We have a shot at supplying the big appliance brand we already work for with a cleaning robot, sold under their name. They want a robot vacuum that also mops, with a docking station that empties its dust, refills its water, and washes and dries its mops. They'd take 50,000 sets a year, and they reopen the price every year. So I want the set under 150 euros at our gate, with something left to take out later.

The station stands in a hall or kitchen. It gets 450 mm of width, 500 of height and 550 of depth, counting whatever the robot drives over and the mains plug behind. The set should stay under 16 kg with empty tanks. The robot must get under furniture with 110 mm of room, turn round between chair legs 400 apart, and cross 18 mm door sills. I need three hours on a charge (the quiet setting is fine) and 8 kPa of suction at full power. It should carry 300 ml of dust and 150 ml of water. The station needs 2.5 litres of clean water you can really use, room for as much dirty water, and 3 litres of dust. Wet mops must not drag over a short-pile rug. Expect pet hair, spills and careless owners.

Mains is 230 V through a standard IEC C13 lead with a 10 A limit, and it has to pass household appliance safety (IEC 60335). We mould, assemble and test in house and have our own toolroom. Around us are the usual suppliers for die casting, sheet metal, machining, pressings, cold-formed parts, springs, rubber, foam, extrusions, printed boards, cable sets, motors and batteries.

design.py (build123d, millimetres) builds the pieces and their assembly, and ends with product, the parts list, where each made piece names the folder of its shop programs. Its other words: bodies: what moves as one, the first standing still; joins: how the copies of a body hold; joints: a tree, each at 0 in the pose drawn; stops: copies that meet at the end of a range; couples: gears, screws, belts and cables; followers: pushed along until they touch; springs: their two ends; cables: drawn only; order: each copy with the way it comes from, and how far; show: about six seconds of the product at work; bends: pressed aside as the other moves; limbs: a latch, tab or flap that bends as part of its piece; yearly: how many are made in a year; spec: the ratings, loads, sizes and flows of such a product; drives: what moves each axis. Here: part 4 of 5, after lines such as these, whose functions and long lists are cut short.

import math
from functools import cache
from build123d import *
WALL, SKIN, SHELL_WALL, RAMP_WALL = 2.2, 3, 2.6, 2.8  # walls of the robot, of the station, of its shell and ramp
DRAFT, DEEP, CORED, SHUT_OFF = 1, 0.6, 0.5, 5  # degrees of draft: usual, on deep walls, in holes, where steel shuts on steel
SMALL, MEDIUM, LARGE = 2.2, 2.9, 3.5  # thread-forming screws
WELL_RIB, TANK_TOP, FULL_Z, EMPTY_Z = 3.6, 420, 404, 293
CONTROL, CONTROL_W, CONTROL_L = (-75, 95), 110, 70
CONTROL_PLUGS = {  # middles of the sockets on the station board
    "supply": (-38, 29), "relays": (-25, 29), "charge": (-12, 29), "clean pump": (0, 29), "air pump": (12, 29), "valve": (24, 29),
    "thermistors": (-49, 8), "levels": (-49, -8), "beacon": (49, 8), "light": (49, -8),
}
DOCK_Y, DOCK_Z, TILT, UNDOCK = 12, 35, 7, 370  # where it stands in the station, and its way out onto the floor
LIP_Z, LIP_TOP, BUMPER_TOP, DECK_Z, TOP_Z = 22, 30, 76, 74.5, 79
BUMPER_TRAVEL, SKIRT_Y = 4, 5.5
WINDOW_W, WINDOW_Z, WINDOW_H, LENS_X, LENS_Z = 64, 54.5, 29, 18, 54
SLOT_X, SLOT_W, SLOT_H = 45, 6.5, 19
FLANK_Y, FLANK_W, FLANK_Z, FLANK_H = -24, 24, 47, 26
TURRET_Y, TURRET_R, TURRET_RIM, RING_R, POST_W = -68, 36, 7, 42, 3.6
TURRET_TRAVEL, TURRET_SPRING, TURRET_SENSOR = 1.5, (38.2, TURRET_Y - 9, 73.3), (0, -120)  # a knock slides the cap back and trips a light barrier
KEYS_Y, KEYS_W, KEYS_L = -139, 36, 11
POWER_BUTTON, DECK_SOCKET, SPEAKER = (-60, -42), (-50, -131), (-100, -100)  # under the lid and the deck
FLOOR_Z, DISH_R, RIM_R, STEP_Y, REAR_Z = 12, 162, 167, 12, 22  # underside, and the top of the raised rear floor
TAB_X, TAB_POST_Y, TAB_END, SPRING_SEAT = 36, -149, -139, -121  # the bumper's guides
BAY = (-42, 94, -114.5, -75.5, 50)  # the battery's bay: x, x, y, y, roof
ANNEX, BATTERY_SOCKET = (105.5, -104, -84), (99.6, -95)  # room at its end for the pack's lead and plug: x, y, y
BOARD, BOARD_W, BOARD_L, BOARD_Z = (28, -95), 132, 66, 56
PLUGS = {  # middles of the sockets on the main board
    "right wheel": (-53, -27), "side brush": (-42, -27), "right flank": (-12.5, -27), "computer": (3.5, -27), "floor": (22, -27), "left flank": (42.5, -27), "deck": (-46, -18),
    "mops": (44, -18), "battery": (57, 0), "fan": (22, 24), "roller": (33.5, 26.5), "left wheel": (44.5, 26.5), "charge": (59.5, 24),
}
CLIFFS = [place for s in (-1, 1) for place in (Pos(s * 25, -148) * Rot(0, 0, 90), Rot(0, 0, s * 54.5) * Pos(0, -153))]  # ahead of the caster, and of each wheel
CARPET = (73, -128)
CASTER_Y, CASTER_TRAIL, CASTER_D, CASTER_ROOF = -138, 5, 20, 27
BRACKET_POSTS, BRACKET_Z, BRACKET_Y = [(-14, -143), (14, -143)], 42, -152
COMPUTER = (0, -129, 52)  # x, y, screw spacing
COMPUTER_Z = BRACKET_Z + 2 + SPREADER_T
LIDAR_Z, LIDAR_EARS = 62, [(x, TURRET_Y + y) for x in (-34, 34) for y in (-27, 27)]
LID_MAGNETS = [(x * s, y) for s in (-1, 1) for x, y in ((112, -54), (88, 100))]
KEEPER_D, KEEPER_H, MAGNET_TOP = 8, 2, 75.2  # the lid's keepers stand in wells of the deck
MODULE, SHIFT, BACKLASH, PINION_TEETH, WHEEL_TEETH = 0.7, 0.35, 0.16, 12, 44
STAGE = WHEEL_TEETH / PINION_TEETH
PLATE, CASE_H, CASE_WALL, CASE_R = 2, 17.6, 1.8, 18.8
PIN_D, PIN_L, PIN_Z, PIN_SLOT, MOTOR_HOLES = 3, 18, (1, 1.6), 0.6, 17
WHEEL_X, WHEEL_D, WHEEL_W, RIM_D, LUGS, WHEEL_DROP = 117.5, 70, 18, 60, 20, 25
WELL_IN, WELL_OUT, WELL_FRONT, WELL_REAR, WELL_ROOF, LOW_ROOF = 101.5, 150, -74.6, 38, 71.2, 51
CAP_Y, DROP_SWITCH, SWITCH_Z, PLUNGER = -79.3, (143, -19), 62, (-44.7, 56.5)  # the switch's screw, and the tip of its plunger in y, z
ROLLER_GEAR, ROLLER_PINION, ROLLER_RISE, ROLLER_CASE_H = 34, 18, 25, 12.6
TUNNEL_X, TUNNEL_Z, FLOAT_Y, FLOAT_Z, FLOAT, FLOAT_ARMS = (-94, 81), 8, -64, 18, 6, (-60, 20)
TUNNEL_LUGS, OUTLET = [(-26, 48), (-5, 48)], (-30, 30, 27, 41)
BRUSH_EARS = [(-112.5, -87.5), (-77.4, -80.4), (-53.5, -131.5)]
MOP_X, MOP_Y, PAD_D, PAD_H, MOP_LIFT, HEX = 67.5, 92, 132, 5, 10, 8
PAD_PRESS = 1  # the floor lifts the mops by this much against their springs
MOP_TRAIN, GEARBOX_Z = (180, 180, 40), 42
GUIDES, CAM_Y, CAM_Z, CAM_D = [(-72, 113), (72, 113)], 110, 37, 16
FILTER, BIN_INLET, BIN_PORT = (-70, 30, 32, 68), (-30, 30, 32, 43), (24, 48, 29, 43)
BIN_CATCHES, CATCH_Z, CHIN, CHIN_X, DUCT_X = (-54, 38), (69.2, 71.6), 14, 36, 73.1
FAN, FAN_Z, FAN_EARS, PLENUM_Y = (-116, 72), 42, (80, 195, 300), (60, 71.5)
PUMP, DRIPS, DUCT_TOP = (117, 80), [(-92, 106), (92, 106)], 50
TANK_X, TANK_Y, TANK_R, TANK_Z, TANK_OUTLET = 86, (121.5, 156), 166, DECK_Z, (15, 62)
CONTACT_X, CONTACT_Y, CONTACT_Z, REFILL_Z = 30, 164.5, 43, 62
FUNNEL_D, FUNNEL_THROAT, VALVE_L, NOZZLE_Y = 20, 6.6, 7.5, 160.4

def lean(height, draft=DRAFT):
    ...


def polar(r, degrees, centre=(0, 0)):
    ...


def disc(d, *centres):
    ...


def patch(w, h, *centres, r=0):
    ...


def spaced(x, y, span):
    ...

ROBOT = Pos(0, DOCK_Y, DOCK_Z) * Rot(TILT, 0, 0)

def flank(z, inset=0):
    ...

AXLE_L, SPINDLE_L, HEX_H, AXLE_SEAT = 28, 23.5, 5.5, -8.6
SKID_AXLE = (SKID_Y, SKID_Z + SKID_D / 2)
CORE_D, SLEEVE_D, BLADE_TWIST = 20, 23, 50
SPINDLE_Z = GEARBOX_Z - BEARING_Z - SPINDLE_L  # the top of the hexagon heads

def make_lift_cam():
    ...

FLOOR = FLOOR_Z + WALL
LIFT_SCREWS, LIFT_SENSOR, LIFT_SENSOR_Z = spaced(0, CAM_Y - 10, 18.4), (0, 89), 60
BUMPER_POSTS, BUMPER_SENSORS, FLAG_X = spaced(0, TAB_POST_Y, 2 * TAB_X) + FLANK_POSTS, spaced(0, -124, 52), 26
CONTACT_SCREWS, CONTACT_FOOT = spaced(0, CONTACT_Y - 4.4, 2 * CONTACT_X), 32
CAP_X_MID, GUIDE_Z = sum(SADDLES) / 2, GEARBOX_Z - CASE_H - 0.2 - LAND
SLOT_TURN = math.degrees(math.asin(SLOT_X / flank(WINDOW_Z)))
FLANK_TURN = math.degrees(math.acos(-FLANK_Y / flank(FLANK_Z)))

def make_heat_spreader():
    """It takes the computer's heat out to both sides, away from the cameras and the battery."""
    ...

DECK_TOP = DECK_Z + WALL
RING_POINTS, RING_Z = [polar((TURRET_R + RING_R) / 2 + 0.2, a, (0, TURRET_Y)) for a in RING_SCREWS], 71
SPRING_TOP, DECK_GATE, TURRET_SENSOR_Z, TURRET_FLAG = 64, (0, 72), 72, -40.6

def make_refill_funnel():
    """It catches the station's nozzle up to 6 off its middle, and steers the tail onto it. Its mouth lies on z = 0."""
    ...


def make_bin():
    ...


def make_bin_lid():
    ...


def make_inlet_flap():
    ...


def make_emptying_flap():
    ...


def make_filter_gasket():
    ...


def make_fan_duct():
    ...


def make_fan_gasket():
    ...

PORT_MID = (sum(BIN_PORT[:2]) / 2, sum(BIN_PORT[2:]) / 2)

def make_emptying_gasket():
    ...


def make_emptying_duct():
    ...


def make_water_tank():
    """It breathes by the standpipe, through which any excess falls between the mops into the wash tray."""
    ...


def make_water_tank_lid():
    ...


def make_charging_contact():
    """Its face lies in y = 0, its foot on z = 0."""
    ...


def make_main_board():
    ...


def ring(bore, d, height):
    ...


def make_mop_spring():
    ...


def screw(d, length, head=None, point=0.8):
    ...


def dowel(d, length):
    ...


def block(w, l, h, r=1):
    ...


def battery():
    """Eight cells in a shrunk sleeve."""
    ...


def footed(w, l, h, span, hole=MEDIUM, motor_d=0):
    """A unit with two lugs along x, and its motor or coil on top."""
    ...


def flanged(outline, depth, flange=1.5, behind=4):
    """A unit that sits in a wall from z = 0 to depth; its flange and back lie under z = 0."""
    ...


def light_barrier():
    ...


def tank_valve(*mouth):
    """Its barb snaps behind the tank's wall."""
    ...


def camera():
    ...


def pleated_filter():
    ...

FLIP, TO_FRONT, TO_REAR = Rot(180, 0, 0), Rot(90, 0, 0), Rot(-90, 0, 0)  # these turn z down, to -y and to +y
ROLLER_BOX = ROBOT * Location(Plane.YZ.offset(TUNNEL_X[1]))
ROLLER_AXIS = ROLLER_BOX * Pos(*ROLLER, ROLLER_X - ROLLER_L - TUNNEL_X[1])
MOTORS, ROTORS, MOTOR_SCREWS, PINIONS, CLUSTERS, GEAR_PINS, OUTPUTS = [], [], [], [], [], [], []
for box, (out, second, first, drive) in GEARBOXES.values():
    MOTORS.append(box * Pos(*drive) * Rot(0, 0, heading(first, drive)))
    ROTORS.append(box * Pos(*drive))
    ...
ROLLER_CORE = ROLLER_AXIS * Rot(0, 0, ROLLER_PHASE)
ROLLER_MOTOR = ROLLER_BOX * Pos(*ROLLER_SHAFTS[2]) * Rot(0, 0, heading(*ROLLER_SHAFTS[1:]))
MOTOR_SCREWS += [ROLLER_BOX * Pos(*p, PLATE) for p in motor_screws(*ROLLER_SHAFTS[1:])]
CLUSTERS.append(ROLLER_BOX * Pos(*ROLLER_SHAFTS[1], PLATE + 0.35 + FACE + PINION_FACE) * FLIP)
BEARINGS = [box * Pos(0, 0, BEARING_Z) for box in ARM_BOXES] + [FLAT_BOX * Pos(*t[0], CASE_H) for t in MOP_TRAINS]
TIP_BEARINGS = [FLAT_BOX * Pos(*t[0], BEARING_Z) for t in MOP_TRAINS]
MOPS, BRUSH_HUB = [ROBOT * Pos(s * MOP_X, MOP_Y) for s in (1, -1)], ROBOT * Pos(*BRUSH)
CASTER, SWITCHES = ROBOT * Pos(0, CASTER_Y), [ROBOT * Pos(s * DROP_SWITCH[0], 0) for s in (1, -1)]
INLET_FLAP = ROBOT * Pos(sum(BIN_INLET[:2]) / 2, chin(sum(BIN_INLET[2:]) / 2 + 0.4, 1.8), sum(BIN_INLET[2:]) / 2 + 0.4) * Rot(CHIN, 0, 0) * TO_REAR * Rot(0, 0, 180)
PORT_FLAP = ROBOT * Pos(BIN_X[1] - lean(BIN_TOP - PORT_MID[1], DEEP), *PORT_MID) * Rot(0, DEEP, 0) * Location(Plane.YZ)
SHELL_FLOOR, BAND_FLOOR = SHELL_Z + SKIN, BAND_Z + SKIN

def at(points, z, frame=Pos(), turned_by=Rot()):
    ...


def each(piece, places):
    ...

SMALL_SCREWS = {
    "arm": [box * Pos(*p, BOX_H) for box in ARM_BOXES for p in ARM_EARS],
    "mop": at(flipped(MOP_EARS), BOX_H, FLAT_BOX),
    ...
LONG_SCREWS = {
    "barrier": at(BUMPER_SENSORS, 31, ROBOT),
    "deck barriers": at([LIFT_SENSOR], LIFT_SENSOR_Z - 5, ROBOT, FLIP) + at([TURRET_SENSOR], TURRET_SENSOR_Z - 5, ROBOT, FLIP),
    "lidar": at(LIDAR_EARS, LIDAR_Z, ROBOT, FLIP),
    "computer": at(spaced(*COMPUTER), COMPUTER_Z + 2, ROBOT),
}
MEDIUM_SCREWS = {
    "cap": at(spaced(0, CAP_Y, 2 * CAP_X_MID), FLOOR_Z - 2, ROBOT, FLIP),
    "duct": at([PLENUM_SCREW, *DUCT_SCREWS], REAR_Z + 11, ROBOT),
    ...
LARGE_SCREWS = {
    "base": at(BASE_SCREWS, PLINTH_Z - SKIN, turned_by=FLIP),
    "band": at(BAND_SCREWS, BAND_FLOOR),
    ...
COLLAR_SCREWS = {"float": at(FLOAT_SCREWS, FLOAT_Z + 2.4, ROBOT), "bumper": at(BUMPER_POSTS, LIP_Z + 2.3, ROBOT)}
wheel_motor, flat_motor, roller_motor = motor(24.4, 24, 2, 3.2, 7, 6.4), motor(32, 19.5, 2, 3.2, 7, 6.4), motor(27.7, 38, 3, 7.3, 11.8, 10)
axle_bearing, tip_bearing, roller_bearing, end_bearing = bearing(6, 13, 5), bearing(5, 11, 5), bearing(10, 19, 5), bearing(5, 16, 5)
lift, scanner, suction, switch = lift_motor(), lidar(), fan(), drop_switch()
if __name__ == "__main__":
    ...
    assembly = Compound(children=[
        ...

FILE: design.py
        *each(ring(0, PAD_D, PAD_H + PAD_PRESS), [mop * Pos(0, 0, -PAD_PRESS) for mop in MOPS]),  # Mop pad
        *each(ring(0, 6, 3), [hub * Pos(0, 0, SPINDLE_Z - HEX_H - 3) for hub in (*MOPS, BRUSH_HUB)] + at(LID_MAGNETS, MAGNET_TOP - 3, ROBOT)),  # Magnet
        *each(ring(0, KEEPER_D, KEEPER_H), at(LID_MAGNETS, MAGNET_TOP, ROBOT)),  # Keeper
        *each(dowel(4, 50), at(GUIDES, GUIDE_Z, ROBOT)),  # Guide pin
        *each(make_mop_spring(), at(GUIDES, GEARBOX_Z, ROBOT)),  # Mop spring
        ROBOT * Pos(0, CAM_Y + 1.9, CAM_Z) * TO_FRONT * make_lift_cam(),  # Lift cam-1
        ROBOT * lift[0],  # Lift motor-1
        ROBOT * lift[1],  # Lift motor shaft-1
        *each(wheel_motor[0], MOTORS[:2]),  # Wheel motor
        *each(wheel_motor[1], ROTORS[:2]),  # Wheel motor rotor
        *each(flat_motor[0], MOTORS[2:]),  # Flat motor
        *each(flat_motor[1], ROTORS[2:]),  # Flat motor rotor
        *each(axle_bearing[0], BEARINGS),  # Bearing inner ring
        *each(axle_bearing[1], BEARINGS),  # Bearing outer ring
        *each(tip_bearing[0], TIP_BEARINGS),  # Tip bearing inner ring
        *each(tip_bearing[1], TIP_BEARINGS),  # Tip bearing outer ring
        *each(dowel(PIN_D, PIN_L), GEAR_PINS),  # Gear pin
        ROBOT * make_bin(),  # Dust bin-1
        ROBOT * make_bin_lid(),  # Bin lid-1
        ROBOT * pleated_filter(),  # Filter-1
        INLET_FLAP * make_inlet_flap(),  # Inlet flap-1
        PORT_FLAP * make_emptying_flap(),  # Emptying flap-1
        ROBOT * Pos(sum(FILTER[:2]) / 2, PLENUM_Y[0] + 0.4, sum(FILTER[2:]) / 2) * TO_FRONT * make_filter_gasket(),  # Filter gasket-1
        ROBOT * make_fan_duct(),  # Fan duct-1
        ROBOT * Pos(*FAN, FAN_Z - 2) * make_fan_gasket(),  # Fan gasket-1
        ROBOT * Pos(*FAN, FAN_Z) * suction[0],  # Fan-1
        ROBOT * Pos(*FAN, FAN_Z) * suction[1],  # Fan impeller-1
        ROBOT * make_emptying_duct(),  # Emptying duct-1
        ROBOT * Pos(DUCT_X + lean(PORT_MID[1] - REAR_Z), *PORT_MID) * Rot(0, DRAFT, 0) * Location(Plane.YZ.offset(-2.5)) * make_emptying_gasket(),  # Emptying gasket-1
        ROBOT * Pos(*PUMP, DUCT_TOP + 6) * Rot(0, 0, 90) * footed(30, 24, 16, 40, SMALL),  # Dosing pump-1
        ROBOT * make_water_tank(),  # Water tank-1
        ROBOT * make_water_tank_lid(),  # Water tank lid-1
        ROBOT * Pos(0, TANK_Y[1], REFILL_Z) * TO_REAR * tank_valve((4.6, VALVE_L), (3.6, VALVE_L), (1.5, VALVE_L - 2)),  # Refill valve-1
        ROBOT * Pos(0, flank(REFILL_Z) - 0.5, REFILL_Z) * TO_REAR * make_refill_funnel(),  # Refill funnel-1
        ROBOT * Pos(TANK_OUTLET[0], TANK_Y[0], TANK_OUTLET[1]) * TO_FRONT * tank_valve((4.6, 11), (1.5, 11)),  # Outlet valve-1
        *each(make_charging_contact(), at(spaced(0, CONTACT_Y, 2 * CONTACT_X), CONTACT_FOOT, ROBOT)),  # Charging contact
        ROBOT * Pos(*BOARD, BOARD_Z) * make_main_board(),  # Main board-1
        ROBOT * Pos(sum(BAY[:2]) / 2, sum(BAY[2:4]) / 2, FLOOR_Z + 0.8) * battery(),  # Battery-1
        ROBOT * Pos(*BATTERY_SOCKET, BAY[4] + WALL) * FLIP * flanged(lambda m: patch(6 + 2 * m, 14 + 2 * m), 6, 1, 3),  # Battery socket-1
        ROBOT * Pos(*COMPUTER[:2], BRACKET_Z + 2) * make_heat_spreader(),  # Heat spreader-1
        ROBOT * Pos(*COMPUTER[:2], COMPUTER_Z) * footed(44, 20, 6, COMPUTER[2], SMALL),  # Navigation computer-1
        ROBOT * Pos(0, TURRET_Y, LIDAR_Z) * scanner[0],  # Lidar-1
        ROBOT * Pos(0, TURRET_Y, LIDAR_Z) * scanner[1],  # Lidar head-1
        *each(camera(), at(spaced(0, BRACKET_Y + 3.4, 2 * LENS_X), LENS_Z, ROBOT, TO_FRONT)),  # Camera
        *each(ring(0, 6, 12), at(spaced(0, BRACKET_Y + 8.5, 2 * SLOT_X), LENS_Z, ROBOT, TO_FRONT)),  # Line laser
        *each(flanged(lambda m: patch(14 + 2 * m, 7 + 2 * m), 4.7, 1, 3), [ROBOT * place * Pos(0, 0, FLOOR + 3) * FLIP for place in CLIFFS]),  # Cliff sensor
        ROBOT * Pos(*CARPET, FLOOR + 3) * FLIP * flanged(lambda m: disc(16 + 2 * m), 4.7, 1, 6),  # Carpet sensor-1
        *each(light_barrier(), at(BUMPER_SENSORS, 26, ROBOT) + at([LIFT_SENSOR], LIFT_SENSOR_Z, ROBOT, Rot(0, 180, 0)) + at([TURRET_SENSOR], TURRET_SENSOR_Z, ROBOT, FLIP)),  # Light barrier
        *each(switch[0], SWITCHES),  # Drop switch
        *each(switch[1], SWITCHES),  # Drop switch plunger
        *each(block(14, 18, 8), [ROBOT * Pos(s * (WELL_OUT + WALL - lean(FLANK_Z - FLOOR_Z, DEEP)), FLANK_Y, FLANK_Z) * Rot(0, s * (90 - DEEP), 0) for s in (-1, 1)]),  # Wall sensor
        ROBOT * Pos(0, flank(CONTACT_Z, WALL + 0.75), CONTACT_Z) * TO_REAR * flanged(lambda m: patch(20 + 2 * m, 10 + 2 * m, r=2 + m), 2.4, 1, 7),  # Docking receiver-1
        ROBOT * Pos(0, KEYS_Y, DECK_Z - 2) * block(44, 16, 2),  # Key board-1
        ROBOT * Pos(*POWER_BUTTON, DECK_Z) * flanged(lambda m: disc(7 + 2 * m), WALL - 0.2, 1.5, 6),  # Power button-1
        ROBOT * Pos(*DECK_SOCKET, DECK_Z - 6) * block(12, 20, 6),  # Deck socket-1
        ROBOT * Pos(*SPEAKER, DECK_Z - 5) * ring(0, 28, 5),  # Speaker-1
        *each(screw(2.5, 5, (5, 2.1), 0.12), MOTOR_SCREWS),  # Motor screw
        *each(screw(SMALL, 6.5), sum(SMALL_SCREWS.values(), [])),  # Small screw
        *each(screw(SMALL, 9.5), sum(LONG_SCREWS.values(), [])),  # Sensor screw
        *each(screw(MEDIUM, 9.5), sum(MEDIUM_SCREWS.values(), [])),  # Screw
        *each(screw(LARGE, 13), sum(LARGE_SCREWS.values(), [])),  # Station screw
        *each(screw(MEDIUM, 8, (10, 2)), sum(COLLAR_SCREWS.values(), [])),  # Collar screw
        *each(screw(SMALL, 6, (7, 1.6)), at(RING_POINTS, RING_Z - 0.2, ROBOT, FLIP)),  # Turret screw
        *each(screw(MEDIUM, 25), at(BRUSH_EARS, GEARBOX_Z - 1, ROBOT)),  # Side brush screw
        *each(screw(MEDIUM, 22), at(TUNNEL_LUGS, ROLLER_CASE_H + PLATE, ROLLER_BOX)),  # Roller screw
    ])


# ---------------------------------------------------------------- leads and hoses
def socket(name, aside, straight):
    """A lead's first two corners at a socket of the main board. Those at its rear and left edges open sideways, the others upward."""
    x, y = BOARD[0] + PLUGS[name][0], BOARD[1] + PLUGS[name][1]
    if name == "battery":
        return [(BOARD[0] + BOARD_W / 2 + out, y + aside, BOARD_Z + 5) for out in (0, straight)]
    if y > BOARD[1]:
        return [(x + aside, BOARD[1] + BOARD_L / 2 + out, BOARD_Z + 5) for out in (0, straight)]
    return [(x + aside, y, BOARD_Z + 7.6 + out) for out in (0, straight)]


def station_socket(name, aside, straight):
    x, y = CONTROL_PLUGS[name]
    x, y = (x + aside, y) if y > CONTROL_L / 4 else (x, y + aside)
    return [(CONTROL[0] + x, CONTROL[1] + y, BAND_FLOOR + 13 + out) for out in (0, straight)]


ROBOT_LEADS = {  # diameter (a flat cable's thickness), and the corners of its way
    "battery": (1.6, (99.6, -99.5, 46.2), (99.6, -99.5, 15), (99.6, -88, 15), (99.6, -88, 42), (93.5, -88, 42)),
    "battery socket": (1.6, *socket("battery", 0, 5.6), (99.6, -95, 55.2)),
    "roller motor": (2.2, *socket("roller", 0, 7), (35, -50, 58), (36, -54, 44), (43, -54, 44)),
    "left wheel motor": (3, *socket("left wheel", 0, 5), (90, -45, 61), (104.5, -56.8, 61.2), (104.5, -56.8, 47.2)),
    "right wheel motor": (3, *socket("right wheel", 0, 11), (-71, -76, 63), (-85, -57, 70), (-104.5, -56.8, 54.2), (-104.5, -56.8, 47.2)),
    "side brush motor": (2, *socket("side brush", 0, 7), (-58, -112, 67.5), (-58, -112, 61.5)),
    "computer": (2.4, *socket("computer", 0, 11), (8, -135, 66), (8, -135, COMPUTER_Z + 6)),
    "right camera": (0.8, (-16, -134, COMPUTER_Z + 6), (-16, -134, 57), (-16, -144.6, 57)),
    "left camera": (0.8, (16, -134, COMPUTER_Z + 6), (16, -134, 57), (16, -144.6, 57)),
    "right laser": (1.4, (-22, -135, COMPUTER_Z + 4), (-24, -135, COMPUTER_Z + 4), (-45, -139.5, 54), (-45, -143.5, 54)),
    "left laser": (1.4, (22, -135, COMPUTER_Z + 4), (30, -135, COMPUTER_Z + 4), (45, -136, 54), (45, -143.5, 54)),
    "deck": (2, *socket("deck", 0, 9), (-55, -99, 63), (-73, -93, 71), (-78, -78, 55), (-109, -95, 48), (-96, -121, 73), (-63, -128, 71.5), (-56, -128, 71.5)),
    "lidar": (2.4, (-50, -121, 71.5), (-50, -112, 71.5), (-46, -94, 64), (-46, -81, 64)),
    "keys": (1.6, (-44, -138, 73), (-22, -138, 73)),
    "turret barrier": (1.4, (-44, -132, 71), (-33, -132, 71), (-6, -117, 69.5), (-4, -117, 69.5)),
    "speaker": (1.4, (-56, -123, 73), (-62, -123, 73), (-80, -104, 72), (-86.6, -104, 72)),
    "power button": (1.4, (-45, -121, 73.4), (-45, -113, 73.4), (-60, -94, 67), (-65, -68, 69), (-60, -47.5, 71), (-60, -45.5, 71)),
    "lift barrier": (1.4, (-47.5, -121, 73.4), (-47.5, -111, 73.4), (-90, -27, 70), (-89, 78, 65), (-40, 87, 67), (-7, 89, 57.5), (-4, 89, 57.5)),
    "docking receiver": (1.6, (-52.5, -121, 73.4), (-52.5, -118, 73.4), (-90, -38, 69), (-102, 132, 62), (-86, 143, 51), (-46, 162, 34), (-23, 162, 42), (-12, 164, 43), (-10, 164, 43)),
    "tank level": (1.4, (-55, -121, 73.4), (-55, -119, 73.4), (-89, -37, 72), (-96, 42, 71), (-87, 133, 61), (-90, 141, 58), (-55, 158, 66), (-40, 158.2, 64), (-34, 158.2, 64)),
    "front left cliff sensor": (1.4, *socket("floor", -2, 5), (43, -131, 68), (34, -144, 60), (33, -143, 38), (31, -133, 22), (25, -139, 19.4), (25, -141, 19.4)),
    "left bumper barrier": (1.4, *socket("floor", -4, 4), (41, -129, 68), (37, -143, 62), (37, -143, 39), (36, -126, 28.5), (30, -126, 28.5)),
    "right bumper barrier": (1.4, *socket("floor", -6, 9), (30, -139, 68), (-30, -136, 66), (-37, -143, 59), (-37, -143, 39), (-36, -126, 28.5), (-30, -126, 28.5)),
    "front right cliff sensor": (1.4, *socket("floor", -8, 6), (30, -143, 66), (-33, -141, 65), (-33, -143, 38), (-31, -131, 22), (-25, -136, 19.4), (-25, -141, 19.4)),

    "right cliff sensor": (1.4, *socket("floor", 0, 9), (14, -130, 73), (-27, -125, 67), (-76, -112, 63), (-114, -91, 43), (-124.6, -88.8, 22.2), (-124.6, -88.8, 20.2)),
    "carpet sensor": (1.4, *socket("floor", 3, 5), (61, -129, 70), (73, -138, 68), (73, -138, 40), (73, -128, 31), (73, -128, 23.2)),
    "left cliff sensor": (1.4, *socket("floor", 6, 4), (91, -106, 73), (124.6, -88.8, 28.2), (124.6, -88.8, 20.2)),
    "left drop switch": (1.4, *socket("left flank", 2, 5), (113, -66, 66), (118, -35, 67), (143, -36, 68), (143, -36, 62)),
    "right drop switch": (1.4, *socket("right flank", -2, 10), (-30, -103, 73), (-91, -56, 61), (-114, -46, 66), (-120, -35, 67), (-143, -36, 68), (-143, -36, 62)),
    "left wall sensor": (1.6, *socket("left flank", 5, 6), (120, -54, 71), (118, -34, 70), (156, -28, 65), (156, -28, 54)),
    "right wall sensor": (1.6, *socket("right flank", -5, 8), (5, -107, 65), (-34, -106, 70), (-87, -56, 60), (-114, -46, 68), (-120, -35, 69.5), (-136, -34, 68), (-156, -28, 65), (-156, -28, 54)),
    "fan": (3, *socket("fan", 0, 9), (-89, -43, 54), (-95, 35, 62), (-116, 52, 69), (-116, 57, 69)),
    "dip hose": (4, (15, 126.5, 62), (15, 139.5, 62), (15, 141, 37), (15, 141, 25)),
    "suction hose": (4, (15, 110.5, 62), (15, 97.5, 62), (48, 82, 63), (103, 91, 67), (105, 91, 67)),
    "left drip hose": (4, (109, 95, 63), (109, 102, 63), (99, 111, 56), (92, 106, 24), (92, 106, 22)),
    "right drip hose": (4, (105, 81, 67), (49, 81, 67), (-56, 87, 60), (-80, 99, 58), (-92, 106, 48), (-92, 106, 22)),
    "dosing pump": (1.6, *socket("mops", -6, 6), (103, 40, 66), (124, 62, 64), (124, 65, 64)),
    "left mop motor": (2, *socket("mops", 6, 7), (76, 54, 70), (43.3, 84.6, 56), (43.3, 88.6, 56)),
    "right mop motor": (2, *socket("mops", 2, 7), (88, 51, 57), (28, 77, 66), (-43.3, 81.6, 56), (-43.3, 88.6, 56)),
    "lift motor": (1.6, *socket("mops", -2, 8), (76, 55, 66), (0, 101, 52), (0, 101, 42)),
    "plus contact": (1.6, *socket("charge", 1.25, 2), (89, -12, 71), (87, 142, 43), (84, 145, 42), (49.5, 160, 33), (35.5, 160, 33)),
    "minus contact": (1.6, *socket("charge", -1.25, 2), (102, -26, 51), (91, 60, 54), (88, 122, 42), (87, 145, 28), (56, 157, 27), (35, 157, 34), (-40, 157, 45), (-42.5, 160, 33), (-35.5, 160, 33)),
}
STATION_LEADS = {  # diameter, and the corners of its way
    "waste hose": (8, (0, 159.3, 23.5), (0, 159.3, 32.5), (9, 162, 46), (22, 163, 53), (45, 168, 60), (55, 190, 63), (43, 213, 90), (-38, 250, 137), (-48, 253, 208), (-22, 208, 225), (-22, 208, 251)),
    "drain hose": (8, (-8, 250, 178), (-8, 250, 141), (-42, 254, 94), (-56, 202, 66), (-50, 176, 62), (-36, 165, 62)),
    "vacuum hose": (7, (22, 208, 251), (22, 208, 230), (-40, 133, 215), (-40, 124, 215)),
    "clean water hose": (7, (-130, 208, 251), (-130, 208, 236), (-156, 176, 215), (-147, 123, 217), (-147, 120, 217)),
    "pressure hose": (6, (-123, 120, 208), (-123, 142, 208), (8, 136, 210), (8, 105, 210)),
    "heater hose": (6, (22, 105, 210), (22, 127, 210), (-36, 124, 235), (-70, 131, 227), (-70, 148, 227)),
    "refill hose": (6, (15, 75, 210), (15, 54, 210), (47, 59, 238), (14, 159, 244), (-37, 248, 206), (-38, 264, 155), (0, 219.2, 116.1), (0, 198.2, 116.1)),
    "left wash hose": (6, (-45, 182, 222), (-45, 198, 222), (-31, 241, 228), (-27, 264, 161), (22, 249, 163), (67.5, 212.7, 64), (67.5, 198.7, 64)),
    "right wash hose": (6, (-62, 182, 222), (-62, 210, 222), (-48, 260, 216), (-48, 260, 140), (-67.5, 216.7, 64), (-67.5, 198.7, 64)),
    "mains": (6, (-110, 260.7, 80), (-110, 235.7, 80), (-145, 247, 127), (-135, 256, 172), (-135, 231, 172)),
    "heater": (5, (-110, 231, 172), (-110, 247, 172), (-147, 253, 178), (-148, 244, 214), (-135, 200, 214), (-135, 182, 214)),
    "dryer": (4, (-85, 231, 170), (-85, 245, 170), (-46, 248, 160), (-30, 235, 98), (-30, 235, 82)),
    "blower": (5, (-37, 190, 175), (-17, 190, 175), (30, 200, 178), (70, 268, 176), (150, 270, 172), (182, 225, 172), (135, 180, 172), (130, 160, 172), (130, 131, 172)),
    "24 V": (3.4, *station_socket("supply", 0, 14), (-113, 177, 176), (-113, 179, 176)),
    "relays": (2.6, *station_socket("relays", 0, 10), (-100, 179, 176)),
    "clean water pump": (2.4, *station_socket("clean pump", 0, 8), (-66, 57, 180), (-66, 55, 210), (-135, 72, 243), (-135, 86, 243)),
    "air pump": (2.4, *station_socket("air pump", 0, 8), (-58, 58, 180), (-56, 56, 210), (-55, 70, 243), (-55, 82, 243)),
    "valve": (2.2, *station_socket("valve", 0, 9), (-52, 56, 178), (-52, 50, 212), (15, 66, 235), (15, 79, 235)),
    "plus pin": (1.8, *station_socket("charge", -2.5, 10), (21, 214, 180), (30, 207.4, 97.7), (30, 195.4, 97.7)),
    "minus pin": (1.8, *station_socket("charge", 2.5, 9), (22, 224, 153), (-30, 238.4, 97.7), (-30, 195.4, 97.7)),
    "beacon": (2.2, *station_socket("beacon", 0, 10), (29, 215, 154), (0, 204.4, 97.7), (0, 195.4, 97.7)),
    "light": (2.4, *station_socket("light", 0, 8), (120, 12.7, 170), (122, 12.7, 170)),
    "clean level": (1.8, *station_socket("levels", -3, 5), (-129, 93, 173), (-162, 209, 180), (-150, 246, 183), (-145, 248, 212), (-109, 259, 254), (-102, 258.1, 275), (-102, 258.1, EMPTY_Z - 6)),
    "dirty level": (1.8, *station_socket("levels", 0, 6), (-70, 54, 180), (-62, 46, 212), (-20, 22, 205), (50, 20, 215), (40, 12, 263), (0, 11.9, 390), (0, 11.9, 398)),
    "tray level": (1.8, *station_socket("levels", 3, 10), (-12, 183, 172), (40, 213, 153), (42, 199, 77), (52, 195.6, 27), (52, 178.6, 27)),
    "water thermistor": (1.6, *station_socket("thermistors", -2, 6), (-70, 58, 181), (-71, 58, 208), (-108, 102, 229), (-138, 140, 230), (-138, 148, 230)),
    "air thermistor": (1.6, *station_socket("thermistors", 2, 15), (21, 227, 160), (18, 225, 130), (-20, 225, 90), (-20, 225, 82)),
}
MOVING_ENDS = {"roller motor": "roller float", "left wheel motor": "left arm", "right wheel motor": "right arm", "left mop motor": "mop drive", "right mop motor": "mop drive"}
PAIRS = ["roller motor", "side brush motor", "lift motor", "dosing pump", "speaker", "power button", "clean water pump", "air pump", "valve", "24 V"]
PAIRS += [f"{side} {unit}" for side in ("left", "right") for unit in ("mop motor", "laser", "drop switch")]


def laid(name, frame, body, d, *corners):
    """A hose, a sheathed cable or a pair of wires along its corners, each rounded off over four diameters."""
    corners = [Vector(c) for c in corners]
    legs = [b - a for a, b in zip(corners, corners[1:])]
    last = len(legs) - 1
    room = [leg.length * (0.9 if k in (0, last) else 0.48) for k, leg in enumerate(legs)]
    rounds = [0, *[min(4 * d, a, b) for a, b in zip(room, room[1:])], 0]
    points, across = [], Vector(0, 1, 0) if legs[0].X else Vector(1, 0, 0)
    for k, leg in enumerate(legs):
        along = leg.normalized()
        if k:
            across = across.rotate(Axis((0, 0, 0), legs[k - 1].cross(leg)), legs[k - 1].get_angle(leg))
        start, end = corners[k] + along * rounds[k], corners[k + 1] - along * rounds[k + 1]
        kept = [start, end] if (end - start).length > d else [start if k == 0 else end if k == last else (start + end) / 2]
        points += [(MOVING_ENDS.get(name, body) if k == last else body, p, along, across) for p in kept]
    spread = [1, *[d / 4] * (len(points) - 2), 1]  # a pair parts at its terminals
    through = lambda side: [[on, spot(frame, *p + across * side * out), way(frame, *along)] for (on, p, along, across), out in zip(points, spread)]
    if name in PAIRS:
        return [{"d": d / 2, "finish": finish, "through": through(side)} for finish, side in (("red rubber", 1), ("black rubber", -1))]
    return [{"d": d, "finish": "white silicone hose" if name.endswith("hose") else "black rubber", "through": through(0)}]


# ---------------------------------------------------------------- the product
def made(material, finish, folder=None, **more):
    return {"material": material, "finish": finish, **({"folder": folder} if folder else {}), **more}


def bought(name, grams=None, finish=None, material=None, **more):
    given = {"bought": name, "grams": grams, "finish": finish, "material": material, **more}
    return {key: value for key, value in given.items() if value is not None}


def copies(piece, *numbers):
    return [f"{piece}-{n}" for n in numbers]


def screws(piece, table, *uses):
    """The copies of a screw that serve these uses."""
    owners = [use for use, places in table.items() for _ in places]
    return [f"{piece}-{k + 1}" for k, use in enumerate(owners) if use in uses]


small, sensor = lambda *uses: screws("Small screw", SMALL_SCREWS, *uses), lambda *uses: screws("Sensor screw", LONG_SCREWS, *uses)
medium, large = lambda *uses: screws("Screw", MEDIUM_SCREWS, *uses), lambda *uses: screws("Station screw", LARGE_SCREWS, *uses)
WHITE, BLACK, GREY, NATURAL = "#f4f4f4 plastic", "#1c1c1e plastic", "#8a8d90 plastic", "#ece8dc plastic"
MOTOR_THREADS = [{"male": False, "d": 2.5, "pitch": 0.45, "from": [0, y, 0], "to": [0, y, -3.6]} for y in (-MOTOR_HOLES / 2, MOTOR_HOLES / 2)]  # their screws have a nylon locking patch
WHEEL_MOTOR = "brushless motor 2424 with driver and Hall encoder, 14.4 V 4 W, 4000 rpm"
FLAT_MOTOR = "DC motor 520 with suppression capacitors, 14.4 V 5 W, 8900 rpm"
ROLLER_DRIVE = "DC motor 385 with suppression capacitors, 14.4 V 14 W, 8300 rpm"
LIFT_DRIVE = "N20 gear motor 298:1 with foot bracket and suppression, 12 V 1 W"
SWITCH = "plunger microswitch on its bracket, 30 V 0.1 A"
LIDAR, SUCTION = "360 degree lidar with belt motor and encoder, 5 V 1.5 W", "brushless fan motor with impeller, scroll, driver and rubber grommets, 14.4 V 45 W, 10 kPa"

PIECES = {
    **dict.fromkeys(["Ramp", "Chassis", "Battery cover", "Sensor bracket", "Roller housing", "Fan duct", "Emptying duct"], made("ABS", BLACK)),
    **dict.fromkeys(["Plinth", "Base", "Band"], made("ABS V0", BLACK)),
    **dict.fromkeys(["Station lid", "Deck", "Front panel", "Robot lid", "Bumper", "Bumper strip"], made("ABS", WHITE)),
    **dict.fromkeys(["Wash tray", "Strainer", "Refill nozzle", "Wash nozzle", "Elbow", "Bag inlet", "Refill funnel", "Tank lid", "Dirty tank lid", "Tank handle", "Bag cover", "Left wheel arm", "Right wheel arm", "Wheel hub", "Roller guard"], made("ABS", "#4a4d52 plastic")),
    **dict.fromkeys(["Roller gear case", "Roller gear cover", "Mop gear case", "Mop gear cover", "Mop disc"], made("ABS", GREY)),
    **dict.fromkeys(["Clean tank", "Dirty tank", "Dust bin", "Bin lid", "Water tank", "Water tank lid"], made("ABS", "clear")),
    **dict.fromkeys(["Pinion", "Cluster gear", "Output gear", "Roller gear", "Roller pinion", "Lift cam", "Roller end cap", "Caster fork"], made("acetal (POM)", NATURAL)),
    **dict.fromkeys(["Pivot cap", "Roller core"], made("PA6-GF30", BLACK)),
    **dict.fromkeys(["Arm cover", "Side brush gear case", "Side brush gear cover"], made("acetal (POM)", BLACK)),  # shafts run straight in these
    **dict.fromkeys(["Vent cap", "Port seal"], made("silicone", "#5b8fc7 rubber")),
    **dict.fromkeys(["Mouth seal", "Bellows", "Blower mount", "Inlet flap", "Emptying flap", "Squeegee", "Dirty tank seal"], made("rubber EPDM", "black rubber")),
    **dict.fromkeys(["Filter gasket", "Fan gasket", "Emptying gasket", "Dryer gasket", "Bag seal", "Blower filter"], made("foam", "dark grey foam")),
    **dict.fromkeys(["Axle", "Spindle", "Caster stem"], made("stainless steel 430", "stainless steel")),
    **dict.fromkeys(["Wheel spring", "Mop spring", "Bumper spring"], made("stainless steel 304", "stainless steel")),
    **dict.fromkeys(["Main board", "Station board"], made("FR4", "green")),
    **dict.fromkeys(["Laser window", "Flank window"], made("PC", "#77787a plastic")),
    **dict.fromkeys(["Shell", "Rear panel"], made("ABS V0", WHITE)),
    "Tank deck": made("ABS V0", "#4a4d52 plastic"),
    "Turret cap": made("PC-ABS", WHITE),
    "Front window": made("PC", "#141416 plastic"),
    "Light guide": made("acrylic", "#ffffff plastic"),
    "Riser": made("PVC", GREY),
    "Blower housing": made("PP V0", GREY),
    "Side brush hub": made("ABS", BLACK),
    **dict.fromkeys(["Caster wheel", "Skid roller"], made("PA6", BLACK)),
    "Skid": made("acetal (POM)", BLACK),
    "Tyre": made("TPE", "black rubber"),
    "Roller sleeve": made("rubber NR", "#b8322a rubber"),
    "Charging contact": made("phosphor bronze", "nickel"),
    "Heat spreader": made("aluminium 1050-H14", "black anodised aluminium"),
}
PIECES = {name: {"folder": name.lower().replace(" ", "_"), **piece} for name, piece in PIECES.items()} | {
    "Wheel motor": bought(WHEEL_MOTOR, 34, "steel", threads=MOTOR_THREADS),
    "Wheel motor rotor": bought(WHEEL_MOTOR, 14, "steel"),
    "Flat motor": bought(FLAT_MOTOR, 34, "steel", threads=MOTOR_THREADS),
    "Flat motor rotor": bought(FLAT_MOTOR, 16, "steel"),
    "Roller motor": bought(ROLLER_DRIVE, 52, "steel", threads=MOTOR_THREADS),
    "Roller motor rotor": bought(ROLLER_DRIVE, 26, "steel"),
    "Lift motor": bought(LIFT_DRIVE, 12, "brass"),
    "Lift motor shaft": bought(LIFT_DRIVE, 1, "steel"),
    "Lidar": bought(LIDAR, 110, BLACK),
    "Lidar head": bought(LIDAR, 55, BLACK),
    "Fan": bought(SUCTION, 115, BLACK),
    "Fan impeller": bought(SUCTION, 25, GREY),
    "Battery": bought("lithium battery pack 4S2P 14.4 V 5.2 Ah with protection board and thermistor", 420, "#2a62c9 plastic"),
    "Dosing pump": bought("peristaltic pump 12 V 1 W", 30, WHITE),
    "Refill valve": bought("silicone check valve 8 mm, inward, with a conical mouth", 1, "#5b8fc7 rubber", "silicone"),
    "Outlet valve": bought("silicone check valve 8 mm, outward, opens at 3 kPa", 1, "#5b8fc7 rubber", "silicone"),
    "Filter": bought("three-layer H13 pleated filter 100 x 36 x 10", 14, WHITE),
    "Mop pad": bought("microfibre mop pad 132 with hook-and-loop back", 16, "light grey fabric", "fabric"),
    "Bristle strip": bought("nylon bristle strip", 3, BLACK, "PA6"),
    "Bristle tuft": bought("nylon bristle tuft", 0.5, "#333335 plastic", "PA6"),
    "Camera": bought("MIPI camera module with M12 lens and flat cable, 3.3 V", 6, "#23262e plastic"),
    "Line laser": bought("infrared line laser module 6 x 12, 3.3 V", 2, "brass"),
    "Cliff sensor": bought("infrared cliff sensor 3.3 V", 2, BLACK),
    "Carpet sensor": bought("ultrasonic carpet sensor 16 mm, 3.3 V", 4, "aluminium"),
    "Light barrier": bought("slotted light barrier 3.3 V", 1, BLACK),
    "Drop switch": bought(SWITCH, 1, BLACK),
    "Drop switch plunger": bought(SWITCH, 0.1, WHITE),
    "Wall sensor": bought("time-of-flight wall sensor with shutdown pin and infrared receiver, 3.3 V", 3, BLACK),
    "Docking receiver": bought("twin infrared docking receiver with an emitter and its driver, 3.3 V", 3, BLACK),
    "Key board": bought("two-key touch module 3.3 V", 3, "green"),
    "Power button": bought("push button 7 mm, 24 V 50 mA", 2, BLACK),
    "Deck socket": bought("16-way JST PHD socket with the leads of the deck's units", 8, WHITE),
    "Battery socket": bought("5-way JST panel socket with flat lead, 8 A", 4, WHITE),
    "Navigation computer": bought("quad-core Linux module with 1 GB RAM, 8 GB flash, NPU, two camera ports and Wi-Fi, 5 V 4 W", 14, "aluminium"),
    "Speaker": bought("speaker 28 mm 8 ohm 1 W", 7, BLACK),
    "Blower": bought("vacuum blower 230 V 1000 W, 28 kPa, with thermal cut-out", 1150, "zinc steel"),
    "Dust bag": bought("nonwoven dust bag 3.5 l with a card collar, its foam seal and closing slide", 35, "white fabric", "fabric"),
    "Tank valve": bought("spring check valve 14 mm, opens at 5 kPa of suction", 4, WHITE),
    "Vent membrane": bought("water-stop membrane plug 12 mm", 1, WHITE),
    "Waste valve": bought("silicone duckbill valve 16 mm", 3, "#5b8fc7 rubber", "silicone"),
    "Clean water pump": bought("diaphragm water pump 24 V 6 W with 2-way JST XH socket", 170, WHITE),
    "Air pump": bought("diaphragm vacuum pump 24 V 10 W with 8 kPa relief valve and 2-way JST PH socket", 280, BLACK),
    "Diverter valve": bought("three-way solenoid valve 24 V 3 W with 2-way JST ZH socket", 75, "zinc steel"),
    "Water heater": bought("flow heater 230 V 940 W with thermistor, thermostat and thermal fuse, in a PBT bracket", 320, "stainless steel"),
    "Dryer": bought("drying fan with PTC heater 230 V 120 W, thermostat and thermal fuse", 220, BLACK),
    "Power supply": bought("enclosed power supply 230 V to 24 V 60 W with three mains relays", 290, "aluminium"),
    "Mains inlet": bought("screw-on IEC C14 inlet with fuse, 250 V 10 A", 14, BLACK),
    "Charging pin": bought("sprung charging pin 24 V 3 A", 5, "gold"),
    "Beacon": bought("infrared docking beacon with a receiver, 5 V", 5, BLACK),
    "Light board": bought("LED light bar 5 V 0.3 W", 2, WHITE),
    "Level sensor": bought("capacitive water level sensor 5 V", 2, BLACK),
    "Caster pin": bought("grooved pin ISO 8740 3 x 18", 1, "stainless steel"),
    "Hinge pin": bought("grooved pin ISO 8740 4 x 20", 2, "stainless steel"),
    "Keeper": bought("zinc-plated steel keeper disc 8 x 2", 0.8, "zinc steel", "steel DC01"),
    "Collar screw": bought("collar-head screw for plastics 2.9 x 8", 1, "zinc steel", threads=[{"male": True, "d": MEDIUM, "pitch": -1.3, "from": [0, 0, 0], "to": [0, 0, -8]}]),
    "Turret screw": bought("collar-head screw for plastics 2.2 x 6", 0.5, "zinc steel", threads=[{"male": True, "d": SMALL, "pitch": -1, "from": [0, 0, 0], "to": [0, 0, -6]}]),
    **{f"{name} {part} ring": bought(f"BEARING {size}") for name, size in (("Bearing", 686), ("Tip bearing", 685), ("Roller bearing", 6800), ("End bearing", 625)) for part in ("inner", "outer")},
    **{name: bought(size) for name, size in {
        "Gear pin": "ISO2338 3x18", "Roller gear pin": "ISO2338 3x14", "Skid pin": "ISO2338 3x14", "Guide pin": "ISO2338 4x50", "Inlet screw": "ISO7045 M3x10", "Inlet nut": "ISO10511 M3",
        "Caster clip": "DIN6799 3.2", "Magnet": "MAGNET 6x3", "Foot": "FOOT 10x3", "Motor screw": "ISO7045 M2.5x5", "Small screw": "TAPPING 2.2x6.5", "Sensor screw": "TAPPING 2.2x9.5",
        "Screw": "TAPPING 2.9x9.5", "Station screw": "TAPPING 3.5x13", "Side brush screw": "TAPPING 2.9x25", "Roller screw": "TAPPING 2.9x22"}.items()},
}


def spot(place, x=0, y=0, z=0):
    return [round(v, 3) for v in (place * Pos(x, y, z)).position]


def way(place, x=0, y=0, z=0):
    return [round(v, 5) for v in (place * Pos(x, y, z)).position - place.position]


UP, DOWN, LEFT, RIGHT, AHEAD, BEHIND = (way(ROBOT, *v) for v in ((0, 0, 1), (0, 0, -1), (1, 0, 0), (-1, 0, 0), (0, -1, 0), (0, 1, 0)))
TOP, BELOW, FRONT, REAR = [0, 0, 1], [0, 0, -1], [0, -1, 0], [0, 1, 0]
BODIES, JOINS, JOINTS, COUPLES, DRIVES = {}, [], [], [], []


def put(what, source=None, travel=100, **how):
    return {"put": [what] if isinstance(what, str) else what, **({"from": source, "travel": travel} if source else {}), **how}


def group(name, steps, source=None, travel=100, **how):
    return [{"group": name, "steps": steps}, put("@" + name, source, travel, **how)]


def join(kind, host, *guests):
    JOINS.extend([guest, host, kind] for guest in guests)


def hinge(name, on, place, axis, body, **more):
    BODIES[name] = body
    JOINTS.append({"name": name, "type": "hinge", "on": on, "moves": name, "at": spot(place), "axis": axis, **more})


def gear_steps(g, case, can, rotor, cover_side, motor_side):
    """Motor, pins and the gears of the first two stages of gearbox number g go into their case."""
    pins, clusters = copies("Gear pin", 2 * g - 1, 2 * g), copies("Cluster gear", 2 * g - 1, 2 * g)
    join("press", case, *pins)
    join("press", rotor, f"Pinion-{g}")
    inside = [copies("Motor screw", 2 * g - 1, 2 * g), f"Pinion-{g}", pins, *clusters]
    return [put([can, rotor], motor_side, 40), *[put(part, cover_side, 40) for part in inside]]


def gear_joints(g, name, on, can, rotor, axis, output, rated, peak, rpm):
    """The four shafts of gearbox number g; gives the copies that stay with its case."""
    hinge(name, on, OUTPUTS[g - 1], axis, [f"Output gear-{g}", *output])
    shafts = [(name, f"Output gear-{g}"), (name + " second gear", f"Cluster gear-{2 * g}"), (name + " first gear", f"Cluster gear-{2 * g - 1}"), (name + " motor", f"Pinion-{g}")]
    for (driver, wheel), (follower, pinion), place in zip(shafts, shafts[1:], (CLUSTERS[2 * g - 1], CLUSTERS[2 * g - 2], PINIONS[g - 1])):
        hinge(follower, on, place, axis, [pinion] + [rotor] * pinion.startswith("Pinion"))
        COUPLES.append({"follows": follower, "drive": driver, "ratio": -STAGE, "between": [pinion, wheel]})
    DRIVES.append({"joint": name, "by": [can, rotor], "rated": rated, "peak": peak, "speed": 6 * rpm})
    return [can, *copies("Motor screw", 2 * g - 1, 2 * g), *copies("Gear pin", 2 * g - 1, 2 * g)]


def rings(n, name="Bearing"):
    return [f"{name} inner ring-{n}", f"{name} outer ring-{n}"]


def wheel_module(g, side, outward, inward):
    arm, cover, hub, tyre, axle = f"{side.capitalize()} wheel arm-1", f"Arm cover-{g}", f"Wheel hub-{g}", f"Tyre-{g}", f"Axle-{g}"
    can, rotor, (inner, outer), fixings = f"Wheel motor-{g}", f"Wheel motor rotor-{g}", rings(g), small("arm")[3 * g - 3:3 * g]
    hinge(f"{side} arm", "chassis", MOTORS[g - 1], RIGHT, [], range=[0, WHEEL_DROP], after={"lift cam": 180, "undock.slide": UNDOCK}, lifted=True)
    BODIES[f"{side} arm"] += [arm, cover, outer, *fixings, *gear_joints(g, f"{side} wheel", f"{side} arm", can, rotor, LEFT, [hub, tyre, axle, inner], 0.2, 0.8, 82)]
    BODIES[f"{side} drop switch"] = [f"Drop switch plunger-{g}"]
    JOINTS.append({"name": f"{side} drop switch", "type": "slide", "on": "chassis", "moves": f"{side} drop switch", "at": spot(SWITCHES[g - 1], 0, *PLUNGER), "axis": BEHIND, "range": [0, 1.5]})
    join("press", arm, outer)
    join("press", axle, inner, f"Output gear-{g}")
    join("overmould", hub, tyre)
    # the axle is pressed in while the case is open, and an anvil backs the bearing's inner ring
    steps = [put(arm), put([inner, outer], outward, 40), *group(f"{side} wheel", [put(hub), put(tyre, outward, 30)], inward, 50), put(axle, inward, 50)]
    steps += [*gear_steps(g, arm, can, rotor, outward, inward), put(f"Output gear-{g}", outward, 40), put(cover, outward, 30), put(fixings, outward, 30)]
    return [put([f"Drop switch-{g}", f"Drop switch plunger-{g}"], DOWN), put(small("switch")[2 - g], DOWN), put(f"Wheel spring-{g}", DOWN), *group(f"{side} wheel module", steps, DOWN)]


def mop_module():
    case, cover = "Mop gear case-1", "Mop gear cover-1"
    BODIES["mop drive"] = [case, cover, *small("mop")]
    JOINTS.append({"name": "mop lift", "type": "slide", "on": "chassis", "moves": "mop drive", "at": spot(ROBOT, 0, GUIDES[0][1], GEARBOX_Z), "axis": UP, "range": [0, MOP_LIFT]})
    steps = [put(case)]
    for n, side in ((1, "left"), (2, "right")):
        can, rotor, spindle, upper, lower = f"Flat motor-{n}", f"Flat motor rotor-{n}", f"Spindle-{n}", rings(n, "Tip bearing"), rings(n + 2)
        output = [spindle, upper[0], lower[0], f"Mop disc-{n}", f"Mop pad-{n}", f"Magnet-{n}"]
        BODIES["mop drive"] += [upper[1], lower[1], *gear_joints(n + 2, f"{side} mop", "mop drive", can, rotor, UP, output, 0.15, 0.4, 180)]
        join("press", case, upper[1])
        join("press", cover, lower[1])
        join("press", spindle, upper[0], lower[0], f"Output gear-{n + 2}")
        join("glue", f"Mop disc-{n}", f"Mop pad-{n}", f"Magnet-{n}")  # the pad clings to hook tape, and only that is bonded to the disc
        join("magnet", spindle, f"Magnet-{n}")
        steps += [put(upper, DOWN, 40), *gear_steps(n + 2, case, can, rotor, DOWN, UP)]
    cover_steps = [put(cover), put(rings(3), UP, 20), put(rings(4), UP, 20), put(copies("Spindle", 1, 2), DOWN, 40), put(copies("Output gear", 3, 4), UP, 30)]
    steps += [*group("mop cover", cover_steps, DOWN, 40), put(small("mop"), DOWN, 30)]  # an anvil backs each inner ring as its spindle goes in
    discs = [step for n in (1, 2) for step in group(f"mop {n}", [put(f"Mop disc-{n}"), put(f"Magnet-{n}", UP, 20), put(f"Mop pad-{n}", DOWN, 20)], DOWN, 40)]
    hinge("lift cam", "chassis", ROBOT * Pos(0, CAM_Y, CAM_Z), BEHIND, ["Lift cam-1", "Lift motor shaft-1"], range=[0, 180])
    DRIVES.append({"joint": "lift cam", "by": ["Lift motor-1", "Lift motor shaft-1"], "rated": 0.1, "peak": 0.3, "speed": 150})
    join("press", "Lift motor shaft-1", "Lift cam-1")
    join("press", "Chassis-1", *copies("Guide pin", 1, 2))
    lifter = [*group("lifter", [put(["Lift motor-1", "Lift motor shaft-1"]), put("Lift cam-1", BEHIND, 20)], UP), put(small("lift"), UP), put(copies("Guide pin", 1, 2), UP)]
    return [*lifter, *group("mop module", steps, UP), put(copies("Mop spring", 1, 2), UP)], discs


def side_brush():
    case, can, rotor, hub, tufts = "Side brush gear case-1", "Flat motor-3", "Flat motor rotor-3", "Side brush hub-1", copies("Bristle tuft", 1, 2, 3)
    gear_joints(5, "side brush", "chassis", can, rotor, UP, ["Spindle-3", hub, "Magnet-3", *tufts], 0.05, 0.3, 170)
    join("press", "Spindle-3", "Output gear-5")
    join("glue", hub, "Magnet-3", *tufts)
    join("magnet", "Spindle-3", "Magnet-3")
    steps = [put(case), *gear_steps(5, case, can, rotor, DOWN, UP), *group("side brush cover", [put("Side brush gear cover-1"), put("Spindle-3", DOWN, 40), put("Output gear-5", UP, 30)], DOWN, 30)]
    return [*group("side brush drive", steps, UP), put(copies("Side brush screw", 1, 2, 3), UP)], group("side brush", [put(hub), put("Magnet-3", UP, 20), put(tufts, DOWN, 20)], DOWN, 40)


def roller_unit():
    housing, case, core, cap, can, rotor = "Roller housing-1", "Roller gear case-1", "Roller core-1", "Roller end cap-1", "Roller motor-1", "Roller motor rotor-1"
    driven, idle, strips = rings(1, "Roller bearing"), rings(1, "End bearing"), copies("Bristle strip", 1, 2, 3)
    fixings = [*copies("Motor screw", 11, 12), *copies("Roller screw", 1, 2), *small("roller"), "Roller gear pin-1"]
    hinge("roller float", "chassis", ROBOT * Pos(0, FLOAT_Y, FLOAT_Z), LEFT, [housing, case, "Roller gear cover-1", "Roller guard-1", "Squeegee-1", "Bellows-1", cap, can, driven[1], idle[0], *fixings], range=[0, FLOAT])
    hinge("roller", "roller float", ROLLER_AXIS, LEFT, [core, "Roller sleeve-1", "Roller gear-1", driven[0], idle[1], *strips])
    hinge("roller cluster", "roller float", CLUSTERS[-1], LEFT, ["Cluster gear-11"])
    hinge("roller motor", "roller float", ROLLER_MOTOR, LEFT, [rotor, "Roller pinion-1"])
    COUPLES.append({"follows": "roller cluster", "drive": "roller", "ratio": -ROLLER_GEAR / PINION_TEETH, "between": ["Cluster gear-11", "Roller gear-1"]})
    COUPLES.append({"follows": "roller motor", "drive": "roller cluster", "ratio": -WHEEL_TEETH / ROLLER_PINION, "between": ["Roller pinion-1", "Cluster gear-11"]})
    DRIVES.append({"joint": "roller", "by": [can, rotor], "rated": 0.08, "peak": 0.2, "speed": 6 * 1200})  # the peak is what the bridge's 2.2 A give through 6.9 to 1
    join("press", case, driven[1], "Roller gear pin-1")
    join("press", "Roller gear-1", driven[0])
    join("press", rotor, "Roller pinion-1")
    join("press", core, idle[1])
    join("press", cap, idle[0])
    join("overmould", core, "Roller sleeve-1")
    join("glue", "Roller sleeve-1", *strips)
    join("glue", housing, "Bellows-1")
    join("snap", housing, "Roller guard-1")
    join("glue", "Roller guard-1", "Squeegee-1")
    roller = [put(core), put("Roller sleeve-1", LEFT, 180), *[put(strip, way(ROLLER_CORE, *polar(1, 120 * k + 80 + BLADE_TWIST / 2)), 30) for k, strip in enumerate(strips)], put(idle, RIGHT, 20), put(cap, RIGHT, 20)]
    gears = [put(case), put(driven, LEFT, 30), put([can, rotor], RIGHT, 30), *[put(part, LEFT, 30) for part in (fixings[:2], "Roller gear pin-1", "Roller gear-1", "Cluster gear-11", "Roller pinion-1", "Roller gear cover-1", small("roller"))]]
    steps = [put(housing), put("Bellows-1", BEHIND, 20), *group("roller", roller, DOWN, 60), *group("roller drive", gears, LEFT, 60), put(copies("Roller screw", 1, 2), LEFT, 40)]
    guard = [put("Roller guard-1"), put("Squeegee-1", DOWN, 20)]
    return [*group("roller unit", steps, UP), put(screws("Collar screw", COLLAR_SCREWS, "float"), UP), *group("roller guard", guard, DOWN, 30)]


def caster():
    hinge("caster swivel", "chassis", CASTER, UP, ["Caster fork-1", "Caster stem-1", "Caster pin-1", "Caster clip-1"])
    hinge("caster wheel", "caster swivel", CASTER * Pos(0, CASTER_TRAIL, CASTER_D / 2), LEFT, ["Caster wheel-1"])
    join("press", "Caster fork-1", "Caster stem-1", "Caster pin-1")
    steps = [put("Caster fork-1"), put("Caster stem-1", DOWN, 40), put("Caster wheel-1", DOWN, 30), put("Caster pin-1", LEFT, 30)]
    return [*group("caster", steps, DOWN, 50), put("Caster clip-1", AHEAD, 12)]


def skid():
    hinge("skid roller", "chassis", ROBOT * Pos(0, *SKID_AXLE), LEFT, ["Skid roller-1"])
    join("press", "Skid-1", "Skid pin-1")
    return [*group("skid", [put("Skid-1"), put("Skid roller-1", DOWN, 20), put("Skid pin-1", LEFT, 30)], DOWN, 30), put(medium("skid"), DOWN, 30)]


def bumper():
    panes = {"Front window-1": 0, "Laser window-1": -SLOT_TURN, "Laser window-2": SLOT_TURN, "Flank window-1": -FLANK_TURN, "Flank window-2": FLANK_TURN}
    BODIES["bumper"] = ["Bumper-1", "Bumper strip-1", *panes, *small("strip")]
    JOINTS.append({"name": "bumper", "type": "slide", "on": "chassis", "moves": "bumper", "at": spot(ROBOT, 0, TAB_POST_Y, LIP_Z + 1), "axis": BEHIND, "range": [0, BUMPER_TRAVEL]})  # a knock off its middle also skews it a little
    join("glue", "Bumper-1", *panes)
    steps = [put("Bumper-1"), *[put(name, way(ROBOT, *polar(1, 90 + a)), 20) for name, a in panes.items()], put("Bumper strip-1", DOWN, 30), put(small("strip"), DOWN, 30), put(copies("Bumper spring", 1, 2), BEHIND, 20)]
    *front, right, left = screws("Collar screw", COLLAR_SCREWS, "bumper")
    under_lip = lambda s: [way(ROBOT, z=12), way(ROBOT, x=-s * 2.5, y=5), way(ROBOT, z=80)]
    return [*group("bumper", steps, UP), put(front, UP), put(left, path=under_lip(1)), put(right, path=under_lip(-1))]


def deck():
    """Its units are wired to one socket, whose loom is long enough to plug in with the deck held above the chassis."""
    hinge("lidar", "chassis", ROBOT * Pos(0, TURRET_Y, TOP_Z), UP, ["Lidar head-1"])
    DRIVES.append({"joint": "lidar", "by": ["Lidar-1", "Lidar head-1"], "rated": 0.005, "peak": 0.02, "speed": 5.5 * 360})
    fixings, units = copies("Turret screw", 1, 2, 3, 4), ["Key board-1", "Speaker-1", "Power button-1", "Deck socket-1", "Level sensor-4"]
    BODIES["turret"] = ["Turret cap-1", *fixings]
    JOINTS.append({"name": "turret", "type": "slide", "on": "chassis", "moves": "turret", "at": spot(ROBOT, 0, TURRET_Y, DECK_TOP), "axis": BEHIND, "range": [0, TURRET_TRAVEL]})
    join("glue", "Deck-1", "Front panel-1", "Docking receiver-1", "Refill funnel-1", *units, *copies("Magnet", 4, 5, 6, 7))
    steps = [put("Deck-1"), put("Bumper spring-3", UP, 30), put(["Front panel-1", *copies("Magnet", 4, 5, 6, 7)], UP, 30), put([*units, *copies("Light barrier", 3, 4)], DOWN), put(sensor("deck barriers"), DOWN)]
    steps += [put(["Docking receiver-1", "Refill funnel-1"], AHEAD, 20), put("Turret cap-1", UP, 30), put(fixings, DOWN), put(["Lidar-1", "Lidar head-1"], DOWN), put(sensor("lidar"), DOWN)]
    return [*group("deck", steps, UP), put(medium("deck"), DOWN)]


def air_and_water():
    hinge("fan", "chassis", ROBOT * Pos(*FAN, FAN_Z), UP, ["Fan impeller-1"])
    DRIVES.append({"joint": "fan", "by": ["Fan-1", "Fan impeller-1"], "rated": 0.012, "peak": 0.02, "speed": 6 * 24000})
    join("glue", "Fan duct-1", "Filter gasket-1", "Fan gasket-1")
    join("glue", "Emptying duct-1", "Emptying gasket-1")
    return [
        *group("fan duct", [put("Fan duct-1"), put("Filter gasket-1", AHEAD, 20)], UP), *group("emptying duct", [put("Emptying duct-1"), put("Emptying gasket-1", RIGHT, 20)], UP),
        put(medium("duct"), UP), put("Fan gasket-1", UP),
        put(["Fan-1", "Fan impeller-1"], UP), put(medium("fan"), UP), put("Dosing pump-1", UP), put(small("pump"), UP), put(copies("Charging contact", 1, 2), UP), put(small("contact"), UP),
    ]


def bin_tank_and_lid():
    join("glue", "Dust bin-1", "Inlet flap-1", "Emptying flap-1")  # each by its top edge
    join("press", "Dust bin-1", "Filter-1")
    join("snap", "Dust bin-1", "Bin lid-1")
    join("weld", "Water tank-1", "Water tank lid-1")
    join("press", "Water tank-1", "Refill valve-1", "Outlet valve-1")
    join("rests", "Chassis-1", "Dust bin-1", "Water tank-1")
    join("glue", "Robot lid-1", *copies("Keeper", 1, 2, 3, 4))
    for n in (1, 2, 3, 4):
        join("magnet", f"Magnet-{n + 3}", f"Keeper-{n}")
    steps = [put("Dust bin-1"), put("Inlet flap-1", UP), put("Emptying flap-1", LEFT, 20), put("Filter-1", BEHIND, 30), put("Bin lid-1", UP, 30)]
    tank_steps = [put("Water tank-1"), put("Refill valve-1", BEHIND, 20), put("Outlet valve-1", AHEAD, 20), put("Water tank lid-1", UP, 20)]
    return [*group("bin", steps, UP), *group("water tank", tank_steps, UP), *group("robot lid", [put("Robot lid-1"), put(copies("Keeper", 1, 2, 3, 4), DOWN, 20)], UP, 40)]


def robot():
    floor_sensors, eyes = [*copies("Cliff sensor", 1, 2, 3, 4), "Carpet sensor-1"], [*copies("Camera", 1, 2), *copies("Line laser", 1, 2)]
    join("glue", "Chassis-1", *floor_sensors, *copies("Wall sensor", 1, 2), "Battery socket-1")
    join("glue", "Sensor bracket-1", *eyes)
    join("glue", "Heat spreader-1", "Navigation computer-1")  # by thermal tape
    (mop_drive, mops), (brush_drive, brush) = mop_module(), side_brush()
    return [
        put("Chassis-1"), put([*floor_sensors, "Battery socket-1"], UP), put("Wall sensor-1", RIGHT, 40), put("Wall sensor-2", LEFT, 40), *skid(),
        *wheel_module(1, "left", LEFT, RIGHT), *wheel_module(2, "right", RIGHT, LEFT), put(copies("Pivot cap", 1, 2), DOWN, 40), put(medium("cap"), DOWN, 40),
        *caster(), *roller_unit(), *brush_drive, *mop_drive, *air_and_water(), put(copies("Light barrier", 1, 2), UP), put(sensor("barrier"), UP), *bumper(),
        put("Sensor bracket-1", UP), put(small("bracket"), UP), put(eyes, path=[way(ROBOT, y=22), way(ROBOT, z=40)]),
        *group("computer", [put("Heat spreader-1"), put("Navigation computer-1", UP, 30)], UP), put(sensor("computer"), UP),
        put("Main board-1", UP), put(small("board"), UP), put("Battery-1", DOWN), put("Battery cover-1", DOWN, 40), put(medium("battery"), DOWN, 40),
        *deck(), *bin_tank_and_lid(), *brush, *mops,
    ]
